**Background**

Laboratories run PCR in thin disposable 96-well plates without a skirt. After thermal cycling the plate bows, and it has no wall for a robot gripper to hold. Users of pipetting robots need a reusable clamp frame that holds such a plate flat, so that it can be carried, set on a stand or magnet block, and pipetted.

**Goals**

- Hold all wells level within 0.3 mm. At room temperature, play in the frame puts no well more than 0.3 mm off its standard place.
- Leave the wells open above and at least 11 mm of each tube free below.
- Close and open by hand, without tools or loose fasteners: at most 40 N to close and 30 N to open.
- Stay shut when lifted by any part, with five times the loaded weight in hand.
- Show at a glance which corner is A12.

**Constraints**

- Plate: polypropylene, about 15 g. Deck 118 x 78 mm, 0.6 to 1.2 mm thick, with the A12 corner cut. Tubes of 0.2 ml, 6.0 mm in diameter, reach 16.2 mm below the deck's underside. Round collars, 6.8 mm in diameter, rise 6.2 mm above that underside.
- Outside length and width to ANSI/SLAS 1: 127.76 x 85.48 mm, within 0.25 mm. Wells to ANSI/SLAS 4: 9 mm pitch, A1 at 14.38 mm from the left and 11.24 mm from the back.
- Closed frame at most 10 mm thick, without the tubes. Empty mass at most 200 g.
- The gripper squeezes opposite sides with up to 20 N.
- Plates arrive from a freezer at -20 °C or from a cycler at up to 100 °C. The frame is wiped with water or 70% ethanol.
- 500 a year. A mid-priced accessory: cost matters, but accuracy comes first.
- The maker is a laboratory equipment firm with machining, sheet-metal and printing capacity, outside moulders, casters and finishers, and the usual component catalogues.

---

**What the plate and the robot ask for**

1. **Loads.** At the 200 g limit, with a 15 g plate and 19 g of liquid, the clamp weighs 2.3 N. Five times that is 11.5 N, which the closure must hold even when lifted at one end. It must still open below 30 N, so the holding force has a narrow window.

2. **Heat.** Polypropylene grows about 110 millionths per kelvin, and a plate from the cycler meets a frame still at room temperature. From the middle to the end wells that is 49.5 x 0.00011 x 80 = 0.44 mm. The plate must be located at its middle and left free elsewhere.

**Keeping a thin deck flat**

3. **Two perforated plates, not two window frames.** A window round all the tubes would be at least 105 x 69 mm. It would carry the deck only on strips about 6.5 and 4.5 mm wide, and the middle could still bow. I use 96 holes in each half, so metal supports and presses the deck between the wells.

4. **Aluminium 6061-T6 for both halves.** The finished clamp is 132 g. The same shape in steel would be about 132 x 7.9 / 2.7 = 386 g, nearly twice the limit. Acetal would be lighter, but is over twenty times less stiff, and flatness is the purpose.

5. **Thickness.** The base floor is 3 mm, which leaves 16.2 - 3 = 13.2 mm of tube free below. The top plate is 4.8 mm at its rim and 5.3 mm over the deck. With a 0.7 mm deck the closed stack is 3 + 0.7 + 5.3 = 9.0 mm, and the collars stand 0.2 mm above the top face.

6. **A raised clamping face.** Under the top plate a 116 x 78 mm pad stands 0.5 mm below the rim. With a 0.7 mm deck this leaves a 1.2 mm gap round the edge, enough for a fingernail.

**Placing 96 tubes without trapping them**

7. **Four holes centre, four slots square.** The four middle holes in the base are 6.2 mm, which gives a 6.0 mm tube 0.1 mm each way. At D1, E1, D12 and E12 there are slots 6.2 mm wide and 7.5 mm long, pointing along the plate. They stop it turning but let it grow. The other 88 holes are 7.5 mm. At 7 mm a corner tube would have 0.5 mm each way, and it can need 0.63 mm when hot. Making all 96 holes 6.2 mm would trap the end tubes, since 0.44 mm of growth exceeds 0.1 mm of clearance.

8. **Top holes of 8.4 mm** give the 6.8 mm collars 0.8 mm all round. At 7.8 mm they would have 0.5 mm, and a hot corner collar can need 0.77 mm. The 60 degree lead-ins are small and open to 8.6 mm underneath, which leaves 0.4 mm of land at 9 mm pitch.

**Closing on decks of different thickness**

9. **Ball latches, not screws or magnets.** Thumbscrews are slow, and heads 3 mm high would take the 9 mm stack past 10 mm. A magnet's pull changes with deck thickness, and its field could disturb beads in nearby wells.

10. **Corner posts guide the top plate.** The deck leaves (127.76 - 118) / 2 = 4.88 mm at each end, so the posts are 4 mm thick and 15 mm long, or 12.5 mm along the inner face at A12, where the corner is cut. Notches in the top plate clear them by 0.1 mm. A plunger 7 mm long cannot lie across a 4 mm post, so the plungers go in the top plate and the posts carry the seats.

11. **A ramp, not a plain round seat.** A round seat holds at one height, while the deck varies by 0.6 mm. Each post therefore has a conical ramp, 30 degrees from the upright and 0.8 mm deep at its foot. The ball bears on it from below and draws the top plate down. A 2 mm cross hole gives the lower part of the ball room. It sits 0.6 mm below the ball's centre, so its upper edge stays under the contact point with a 0.7 mm deck.

12. **Forces.** The plungers give 4.5 N at full reach and 7.5 N when pushed flush, 0.7 mm later. I take friction as 0.2, an angle of 11.3 degrees.
   - Clamping, 0.7 mm deck: 4 x 5.1 x tan(30 - 11.3) = 7 N. The range is 6.6 N at 0.6 mm to 8.6 N at 1.2 mm.
   - Spring-back: friction reverses if the deck pushes up, so it needs 4 x 5.1 x tan(30 + 11.3) = 18 N to start lifting the top plate.
   - Opening: 4 x 6.5 x tan(41.3) = 23 N, or 24 N with the top plate's weight. At one end only two balls resist, so about 12 N.
   - Closing: the 45 degree chamfers on the posts need 4 x 5.8 x tan(45 + 11.3) = 35 N, less 0.7 N of weight.

13. **Spare stroke.** Crossing the flat of the post pushes each ball back 0.6 mm of its 0.7 mm. Opposite plungers balance and keep the top plate centred lengthwise.

**Showing the way round**

14. The closed clamp has its A12 corner cut by 6.5 mm at 45 degrees, across both halves. The cut is a mark, not a key: a top plate turned half round still fits.

**Making 500 a year**

Dies would not pay back at this volume, and the hole grid needs machined accuracy. Both halves are milled from plate.

- **Base frame:** milled from above and below, then drilled from each end. A 6 mm, 60 degree dovetail cutter forms the ramps from the open inner side. The cross hole at the cut corner meets a sloping face, so a flat is spotted there first. Tumbled, then hard anodised 25 µm because balls rub on the posts.
- **Top plate:** clamping face first, then turned over, then flat-bottomed bores drilled in from each end. The notches have 1.1 mm inside radii for a small end mill; the posts have matching 1 mm corners. Tumbled, then anodised 12 µm with the plunger bores masked.
- **Bought:** four stainless smooth ball plungers, 3 x 7 mm, with 2 mm balls.

**Assembly**

1. Wash both halves and inspect the flatness and the hole grid.
2. Put retaining compound rated to 150 °C in the four bores.
3. Push each plunger to the floor of its bore, where it lies flush. Air leaves through a 1.5 mm vent, which later admits a pin to lever out a worn plunger once heat has softened the compound.
4. Put a PCR plate's collars into the top plate's holes, bring the base over the tubes with the cut corners together, and press until the balls click.
5. Measure the opening force and check that the top plate lies level with the posts.

**Check against the brief**

- Wells level within 0.3 mm: to be tested with bowed plates.
- Well position within 0.3 mm: met. Play gives 0.1 + 31.5 x 0.1 / 49.5 = 0.16 mm lengthwise and 0.1 mm across, 0.19 mm together.
- Wells open above: met.
- Tube free below, 11 mm: met, 13.2 mm.
- No tools or loose fasteners: met.
- Closing at most 40 N: met by calculation, 34 N. Opening at most 30 N: met by calculation, 24 N.
- Five times the loaded weight: the finished clamp with a full plate weighs 1.63 N, so 8.1 N is needed. Lifted by one long edge, the two near balls hold 2 x 5.7 x 76 / 82 = 10.6 N. That is enough at friction 0.2, but slippery posts would lower it: to be tested.
- A12 visible: met by the 6.5 mm cut, if the PCR plate is laid in the right way. Turned half round it fits too, so a key in the base, not in the model yet, has to be worked out.
- Decks of 0.6 to 1.2 mm: met by calculation, with 6.6 to 8.6 N of clamping. On a 1.2 mm deck the collars lie 0.3 mm below the top face.
- Outside size: met. With the top plate pushed to one side it is 127.86 x 85.58 mm.
- Well grid to ANSI/SLAS 4: met, A1 at 14.38 and 11.24 mm.
- Thickness at most 10 mm: met, 9.5 mm with the thickest deck.
- Mass at most 200 g: met, 132 g.
- Gripper, 20 N: met. Even if it all falls on the top of the cut post, of which 8.5 mm keeps the full thickness, the post's foot sees about 20 x 6 / (8.5 x 4² / 6) = 5 MPa, and the alloy yields at about 275 MPa.
- -20 to 100 °C: not shown yet. A corner well moves 58.7 x 0.00011 x 80 = 0.52 mm. Heat also moves the middle tubes 0.04 mm outward and adds 0.03 mm to their radius. That leaves less than 0.04 mm of their 0.1 mm play, so the 0.19 mm at a corner falls to 0.08 mm. With all play to one side, a corner tube needs 0.52 + 0.03 + 0.08 = 0.63 mm and has 0.75 mm. A collar needs 0.14 mm more, as the top plate has play too: 0.77 mm, and it has 0.8 mm. A frozen plate shrinks only half as much. The last 0.03 mm must still cover hole and moulding tolerances and a plate that grows faster than assumed: to be worked out before release. To be tested with a plate straight from the cycler, pushed to one side.
- Water and ethanol: suitable for anodised aluminium and stainless steel. Bleach and alkali attack the coating, and dried salt can jam the balls.
- 500 a year: met, with no dies.
- Cost: not costed. Milling, finishing and plungers must be priced first.

**Trade-offs and open points**

- There are no feet or flange. The clamp needs a stand made for it, and on a bench it rests on the tube tips with the base hanging from the latches.
- A fall of about 32 mm on to the tips may open it: the base's 0.56 N over 32 mm is 18 mJ, about what the latch absorbs. To be tested. This stays open: the buyer must say what fall it has to survive, and beyond 32 mm the latch must absorb more or feet must take the blow.
- Peeling a seal can lift one end, so the user must hold the top plate down. Whether the buyer agrees to that is still to be asked, with the peel force measured against the 12 N that frees one end.

design.py (build123d, millimetres) builds the pieces and their assembly, and ends with product, the parts list, where each made piece names the folder of its shop programs. Its other words: bodies: what moves as one, the first standing still; joins: how the copies of a body hold; joints: a tree, each at 0 in the pose drawn; after: joints that move first; holds_by: the pair that keeps a setting, or hand, or load; loose: taken away before the rest moves; stops: copies that meet at the end of a range; followers: pushed along until they touch; springs: their two ends; order: each copy with the way it comes from, and how far; show: about six seconds of the product at work; prop: only held or worked on; yearly: how many are made in a year; spec: the ratings, loads, sizes and flows of such a product; aside: pushed off its place meanwhile.

FILE: design.py
"""Clamp frame that holds an unskirted 96-well PCR plate flat for a pipetting robot."""
from math import cos, radians, sqrt, tan

from build123d import *


# Both halves
LENGTH, WIDTH = 127.76, 85.48  # ANSI/SLAS 1 footprint
COLUMNS, ROWS, PITCH = 12, 8, 9  # ANSI/SLAS 4 well positions
CORNER_CUT = 6.5  # marks well A12
CORNER_R = 0.4
EDGE_BREAK = 0.2

# Base frame
FLOOR = 3
HEIGHT = 9
POST_X, POST_Y = 4, 15
POST_R = 1  # clears the radius in the notch
POST_CHAMFER = 0.3  # leads the balls in
TUBE_HOLE = 7.5  # leaves a 0.2 ml PCR tube room to move outward when the plate is hot
DATUM_HOLE = 6.2  # four holes at the middle centre the plate; slots of this width at D1, E1, D12, E12 square it
LEAD_IN = 0.5  # where the tubes enter the holes
SEAT_D = 2  # cross hole in each post, which a ball clicks into
SEAT_Z = 6

# Top plate
TOP = 4.8
PAD = 0.5  # the clamping face stands below the rim, which leaves a fingernail room under the tongues
PAD_L, PAD_W, PAD_R = 116, 78, 2
COLLAR_HOLE = 8.4  # leaves the plate room to grow when hot
COLLAR_LEAD, COLLAR_LEAD_ANGLE = 0.1, 60  # countersink where the collars enter
MOUTH_BREAK = 0.1
PLAY = 0.1  # to the posts, each way
NOTCH_R = 1.1
TONGUE_R = 1
NOTCH_X = LENGTH / 2 - POST_X - PLAY
TONGUE_Y = WIDTH / 2 - POST_Y - PLAY

# Detents: a ball plunger stands on the floor of a bore in each notch, flush, held by 150 C retaining compound
DETENT_Y = 37
PLUNGER_D, PLUNGER_L, PLUNGER_WALL = 3, 7, 0.45
BORE_D = 3.05
VENT_D = 1.5  # lets the air out behind a plunger, and a pin in to lever a worn one out
BALL_D, STROKE = 2, 0.7
SPRING_D, WIRE = 2, 0.35  # 6.5 long when free, so it presses with 4.5 N at the lip

# The upper lip of each seat is cut back to a conical ramp. The balls bear on it and draw the halves together,
# with 6 to 9 N on any deck from 0.5 to 1.3 thick
RAMP_ANGLE = 30  # from the upright
RAMP_DEPTH, RAMP_R = 0.8, 3  # at its foot
RAMP_CREST = 7.65  # height at which it runs out in the post's face
RAMP_SLOPE = tan(radians(RAMP_ANGLE))
RAMP_X = LENGTH / 2 - POST_X + RAMP_DEPTH - RAMP_R
RAMP_Z = RAMP_CREST - RAMP_DEPTH / RAMP_SLOPE
BALL_X = LENGTH / 2 - POST_X + (RAMP_CREST - HEIGHT + TOP / 2) * RAMP_SLOPE - BALL_D / 2 / cos(radians(RAMP_ANGLE))
BALL_OUT = NOTCH_X + STROKE - BALL_D / 2 - BALL_X  # from the ramp to the plunger's lip
VENT_X = NOTCH_X - PLUNGER_L
SPRING_X = NOTCH_X - PLUNGER_L + PLUNGER_WALL
SPRING_L = BALL_X - sqrt((BALL_D / 2) ** 2 - (SPRING_D / 2 - WIRE) ** 2) - SPRING_X

# PCR plate, which the clamp only holds: unskirted, 0.2 ml tubes with raised collars
DECK_L, DECK_W, DECK_CUT = 118, 78, 5
DECK = 0.7
DECK_Z = 16.2
TUBE_D, TUBE_L = 6, 22.4
TUBE_WALL = 0.25
CONE_L, CONE_ANGLE, TIP_R = 12, 17, 1.35
COLLAR_D = 6.8

BASE_Z = DECK_Z - FLOOR
TOP_Z = DECK_Z + DECK + PAD
DETENT_Z = TOP_Z + TOP / 2
DETENTS = [(end, side * DETENT_Y) for end in (-1, 1) for side in (-1, 1)]
WELLS = [((column - (COLUMNS - 1) / 2) * PITCH, (row - (ROWS - 1) / 2) * PITCH)
         for row in range(ROWS) for column in range(COLUMNS)]
DATUM_WELLS = [(x, y) for x, y in WELLS if abs(y) < PITCH and abs(x) < PITCH]
SLOT_WELLS = [(x, y) for x, y in WELLS if abs(y) < PITCH and abs(x) == (COLUMNS - 1) / 2 * PITCH]
FREE_WELLS = [well for well in WELLS if well not in DATUM_WELLS + SLOT_WELLS]


def footprint(length=LENGTH, width=WIDTH, cut=CORNER_CUT):
    """A rectangle with the corner at A12 cut off."""
    with BuildSketch() as plan:
        Rectangle(length, width)
        chamfer(plan.vertices().sort_by(Axis((0, 0, 0), (1, 1, 0)))[-1], cut)
    return plan.sketch


def floor_plan():
    with BuildSketch() as plan:
        add(footprint())
        fillet(plan.vertices(), CORNER_R)
    return plan.sketch


def post_plan():
    with BuildSketch() as plan:
        add(footprint())
        Rectangle(LENGTH - 2 * POST_X, WIDTH, mode=Mode.SUBTRACT)
        Rectangle(LENGTH, WIDTH - 2 * POST_Y, mode=Mode.SUBTRACT)
        fillet(plan.vertices().sort_by_distance((0, 0, 0))[4:], CORNER_R)
        fillet(plan.vertices().sort_by_distance((0, 0, 0))[:4], POST_R)
    return plan.sketch


def top_plan():
    with BuildSketch() as plan:
        add(footprint())
        Rectangle(2 * NOTCH_X, WIDTH, mode=Mode.INTERSECT)
        fillet(plan.vertices(), CORNER_R)
        RectangleRounded(LENGTH, 2 * TONGUE_Y, TONGUE_R)
        fillet(plan.vertices().sort_by_distance((0, 0, 0))[:4], NOTCH_R)
    return plan.sketch


def pad_plan():
    with BuildSketch() as plan:
        RectangleRounded(PAD_L, PAD_W, PAD_R)
    return plan.sketch


def make_base_frame():
    with BuildPart() as base:
        extrude(floor_plan(), FLOOR)
        extrude(post_plan(), HEIGHT)
        chamfer(base.edges().group_by(Axis.Z)[-1], POST_CHAMFER)
        with BuildSketch():
            with Locations(FREE_WELLS):
                Circle(TUBE_HOLE / 2)
            with Locations(DATUM_WELLS):
                Circle(DATUM_HOLE / 2)
            with Locations(SLOT_WELLS):
                SlotOverall(TUBE_HOLE, DATUM_HOLE)
        extrude(amount=FLOOR, mode=Mode.SUBTRACT)
        floor = base.faces().filter_by(Plane.XY).sort_by(Axis.Z)[1]
        chamfer(floor.inner_wires().edges(), LEAD_IN)
        chamfer(base.edges().group_by(Axis.Z)[0], EDGE_BREAK)
        with Locations([(end * RAMP_X, y, RAMP_Z) for end, y in DETENTS]):
            Cone(RAMP_R, 0, RAMP_R / RAMP_SLOPE, align=(Align.CENTER, Align.CENTER, Align.MIN), mode=Mode.SUBTRACT)
        with BuildSketch(Plane.YZ), Locations((-DETENT_Y, SEAT_Z), (DETENT_Y, SEAT_Z)):
            Circle(SEAT_D / 2)
        extrude(amount=LENGTH / 2, both=True, mode=Mode.SUBTRACT)
    return base.part


def make_top_plate():
    with BuildPart() as top:
        extrude(top_plan(), TOP)
        chamfer(top.edges().group_by(Axis.Z)[0], EDGE_BREAK)
        extrude(pad_plan(), -PAD)
        with Locations(Plane.XY.offset(-PAD).reverse()):
            with Locations(WELLS):
                CounterSinkHole(COLLAR_HOLE / 2, COLLAR_HOLE / 2 + COLLAR_LEAD, counter_sink_angle=COLLAR_LEAD_ANGLE)
            with Locations([(end * VENT_X, y) for end, y in DETENTS]):
                Hole(VENT_D / 2, PAD + TOP / 2)
        face = top.faces().sort_by(Axis.Z)[-1]
        chamfer(face.outer_wire().edges(), EDGE_BREAK)
        face = top.faces().sort_by(Axis.Z)[-1]
        chamfer(face.inner_wires().edges(), MOUTH_BREAK)
        # Flat-bottomed bores for the plungers
        with Locations([Plane((end * NOTCH_X, y, TOP / 2), z_dir=(end, 0, 0)) for end, y in DETENTS]):
            Hole(BORE_D / 2, PLUNGER_L)
    return top.part


def make_plunger_body():
    """A cup whose rolled lip keeps the ball in; its mouth is at z = 0."""
    outer, bore = PLUNGER_D / 2, PLUNGER_D / 2 - PLUNGER_WALL
    lip = sqrt(STROKE * (BALL_D - STROKE))
    floor = PLUNGER_WALL - PLUNGER_L
    with BuildPart() as body:
        with BuildSketch(Plane.XZ):
            Polygon((0, -PLUNGER_L), (outer, -PLUNGER_L), (outer, 0), (lip, 0),
                    (bore, -PLUNGER_WALL / 2), (bore, floor), (0, floor), align=None)
        revolve(axis=Axis.Z)
    return body.part


def make_plunger_ball():
    with BuildPart() as ball:
        Sphere(BALL_D / 2)
    return ball.part


def make_plunger_spring():
    with BuildPart() as spring:
        with BuildSketch():
            Circle(SPRING_D / 2)
            Circle(SPRING_D / 2 - WIRE, mode=Mode.SUBTRACT)
        extrude(amount=SPRING_L)
    return spring.part


def make_pcr_plate():
    radius = TUBE_D / 2
    tip = radius - CONE_L * tan(radians(CONE_ANGLE / 2))
    with BuildPart() as well:
        with BuildSketch(Plane.XZ) as section:
            Polygon((0, 0), (tip, 0), (radius, CONE_L), (radius, DECK_Z), (COLLAR_D / 2, DECK_Z),
                    (COLLAR_D / 2, TUBE_L), (0, TUBE_L), align=None)
            fillet(section.vertices().sort_by_distance((tip, 0))[0], TIP_R)
            with BuildSketch(mode=Mode.SUBTRACT) as hollow:
                Polygon((0, TUBE_WALL), (tip - TUBE_WALL, TUBE_WALL), (radius - TUBE_WALL, CONE_L),
                        (radius - TUBE_WALL, TUBE_L), (0, TUBE_L), align=None)
                fillet(hollow.vertices().sort_by_distance((tip, 0))[0], TIP_R - TUBE_WALL)
        revolve(axis=Axis.Z)
    with BuildPart() as plate:
        with BuildSketch(Plane.XY.offset(DECK_Z)):
            add(footprint(DECK_L, DECK_W, DECK_CUT))
            with Locations(WELLS):
                Circle(radius, mode=Mode.SUBTRACT)
        extrude(amount=DECK)
        with Locations(WELLS):
            add(well.part)
    return plate.part


def at_detents(x):
    """A place on each detent's axis, x from the middle, with z toward the post."""
    return [Location((end * x, y, DETENT_Z), (0, end * 90, 0)) for end, y in DETENTS]


if __name__ == "__main__":
    body, ball, spring = make_plunger_body(), make_plunger_ball(), make_plunger_spring()
    assembly = Compound(children=[
        Location((0, 0, BASE_Z)) * make_base_frame(),  # Base frame-1
        Location((0, 0, TOP_Z)) * make_top_plate(),  # Top plate-1
        *[place * body for place in at_detents(NOTCH_X)],  # Plunger body
        *[place * ball for place in at_detents(BALL_X)],  # Plunger ball
        *[place * spring for place in at_detents(SPRING_X)],  # Plunger spring
        Location((0, 0, 0)) * make_pcr_plate(),  # PCR plate-1
    ])

PLUNGER = {"bought": "smooth ball plunger 3 x 7, ball 2, stroke 0.7, 4.5 to 7.5 N", "finish": "stainless steel"}
EACH = list(enumerate(DETENTS, 1))
LIFT, PLATE_LIFT = 40, 24
# Gripped across the middle, all four balls work together; lifted at one tongue, two let go at half the force
BY_THE_SIDES = {"grip": "Top plate-1", "at": [0, -WIDTH / 2, DETENT_Z], "hold": "Base frame-1", "source": "worked",
                "by": [*[f"Plunger spring-{n}" for n, _ in EACH], *[[f"Plunger ball-{n}", "Base frame-1"] for n, _ in EACH]]}
BY_THE_DECK = {"grip": "PCR plate-1", "at": [0, -DECK_W / 2, DECK_Z + DECK / 2], "hold": "Base frame-1", "by": ["weight"],
               "source": "worked"}
product = {
    "name": "96-well PCR plate clamp frame",
    "yearly": 500,
    "pieces": {
        "Base frame": {"folder": "base_frame", "material": "aluminium 6061-T6", "finish": "anodised aluminium"},
        "Top plate": {"folder": "top_plate", "material": "aluminium 6061-T6", "finish": "anodised aluminium"},
        "Plunger body": {**PLUNGER, "material": "stainless steel 303"},
        "Plunger ball": {**PLUNGER, "material": "stainless steel 440C"},
        "Plunger spring": {**PLUNGER, "material": "stainless spring steel 301"},
        "PCR plate": {"bought": "unskirted 96-well PCR plate, 0.2 ml, raised wells", "material": "PP medical",
                      "finish": "clear", "prop": True},
    },
    # The base stands still only because a hand or a stand holds it; on the bench it hangs from the balls
    "bodies": {
        "base": ["Base frame-1"],
        "top": ["Top plate-1", *[f"Plunger {part}-{n}" for n, _ in EACH for part in ("body", "spring")]],
        "plate": ["PCR plate-1"],
        **{f"ball {n}": [f"Plunger ball-{n}"] for n, _ in EACH},
    },
    "joins": [[f"Plunger body-{n}", "Top plate-1", "glue"] for n, _ in EACH],
    "joints": [
        # The top plate is a lid that sticks on its four balls until 24 N pull it off, and is then taken away
        {"name": "lift", "type": "slide", "on": "base", "moves": "top", "at": [0, 0, TOP_Z], "axis": [0, 0, 1],
         "range": [0, LIFT], "loose": True, "holds_by": ["Plunger ball-1", "Base frame-1"]},
        {"name": "load", "type": "slide", "on": "base", "moves": "plate", "at": [0, 0, DECK_Z], "axis": [0, 0, 1],
         "range": [0, PLATE_LIFT], "loose": True, "after": {"lift": LIFT}},
        *[{"name": f"detent {n}", "type": "slide", "on": "top", "moves": f"ball {n}", "at": [end * BALL_X, y, DETENT_Z],
           "axis": [end, 0, 0], "range": [BALL_OUT - STROKE, BALL_OUT]} for n, (end, y) in EACH],
    ],
    "stops": [{"joint": "lift", "at": 0, "between": ["Top plate-1", "PCR plate-1"]},
              {"joint": "load", "at": 0, "between": ["PCR plate-1", "Base frame-1"]}],
    "followers": [{"joint": f"detent {n}", "between": [f"Plunger ball-{n}", "Base frame-1"], "toward": 1} for n, _ in EACH],
    "springs": [{"copy": f"Plunger spring-{n}", "from": ["top", [end * SPRING_X, y, DETENT_Z]],
                 "to": [f"ball {n}", [end * (SPRING_X + SPRING_L), y, DETENT_Z]]} for n, (end, y) in EACH],
    "order": [
        {"put": ["Top plate-1"]},
        *[{"put": [f"Plunger {part}-{n}" for part in ("body", "spring", "ball")], "from": [end, 0, 0], "travel": 15}
          for n, (end, _) in EACH],
        {"put": ["PCR plate-1"], "from": [0, 0, -1], "travel": 10},
        {"put": ["Base frame-1"], "from": [0, 0, -1], "travel": PLATE_LIFT,
         "aside": {f"Plunger ball-{n}": [end * (BALL_OUT - STROKE), 0, 0] for n, (end, _) in EACH}},
    ],
    "show": [{"move": {"lift": LIFT}, "seconds": 1.5}, {"move": {"load": PLATE_LIFT}, "seconds": 1.5},
             {"move": {"load": 0}, "seconds": 1.5}, {"move": {"lift": 0}, "seconds": 1.5}],
    "spec": {
        "size": [LENGTH, WIDTH, HEIGHT], "grams": 132,
        "mates": [["Base frame-1", "wells 96"], ["Top plate-1", "wells 96"]],
        "loads": [{"on": "Top plate-1", "newtons": 40, "way": [0, 0, -1], "at": [0, 0, TOP_Z + TOP]}],
        "wetted": ["PCR plate-1"], "meets": ["water", "ethanol"], "range_c": [-20, 100],
        "acts": [
            {"act": "pull the top plate off", "joint": "lift", "from": 0, "to": LIFT, **BY_THE_SIDES,
             "curve": [[0, 0], [0.05, 19], [0.55, 24], [0.8, 14], [1.05, 6.5], [2.1, 6.5], [2.8, -15], [3.1, -11],
                       [3.2, 0.7], [LIFT, 0.7]]},
            {"act": "lift the PCR plate out", "joint": "load", "from": 0, "to": PLATE_LIFT, **BY_THE_DECK,
             "curve": [[0, 0.15], [PLATE_LIFT, 0.15]]},
            {"act": "lay a PCR plate in", "joint": "load", "from": PLATE_LIFT, "to": 0, **BY_THE_DECK,
             "curve": [[PLATE_LIFT, -0.15], [0, -0.15]]},
            {"act": "press the top plate on", "joint": "lift", "from": LIFT, "to": 0, **BY_THE_SIDES,
             "curve": [[LIFT, -0.7], [3.2, -0.7], [3.1, 26], [2.8, 34], [2.5, 18], [2.1, 5], [1.05, 5], [0.55, -10],
                       [0.05, -8], [0, 15]]},
            {"act": "lift", "mate": "bench", "grip": "Base frame-1", "at": [0, -WIDTH / 2, BASE_Z + FLOOR / 2],
             "by": ["weight"], "curve": [[0, 1.45], [20, 1.45]], "source": "worked"},
        ],
    },
}
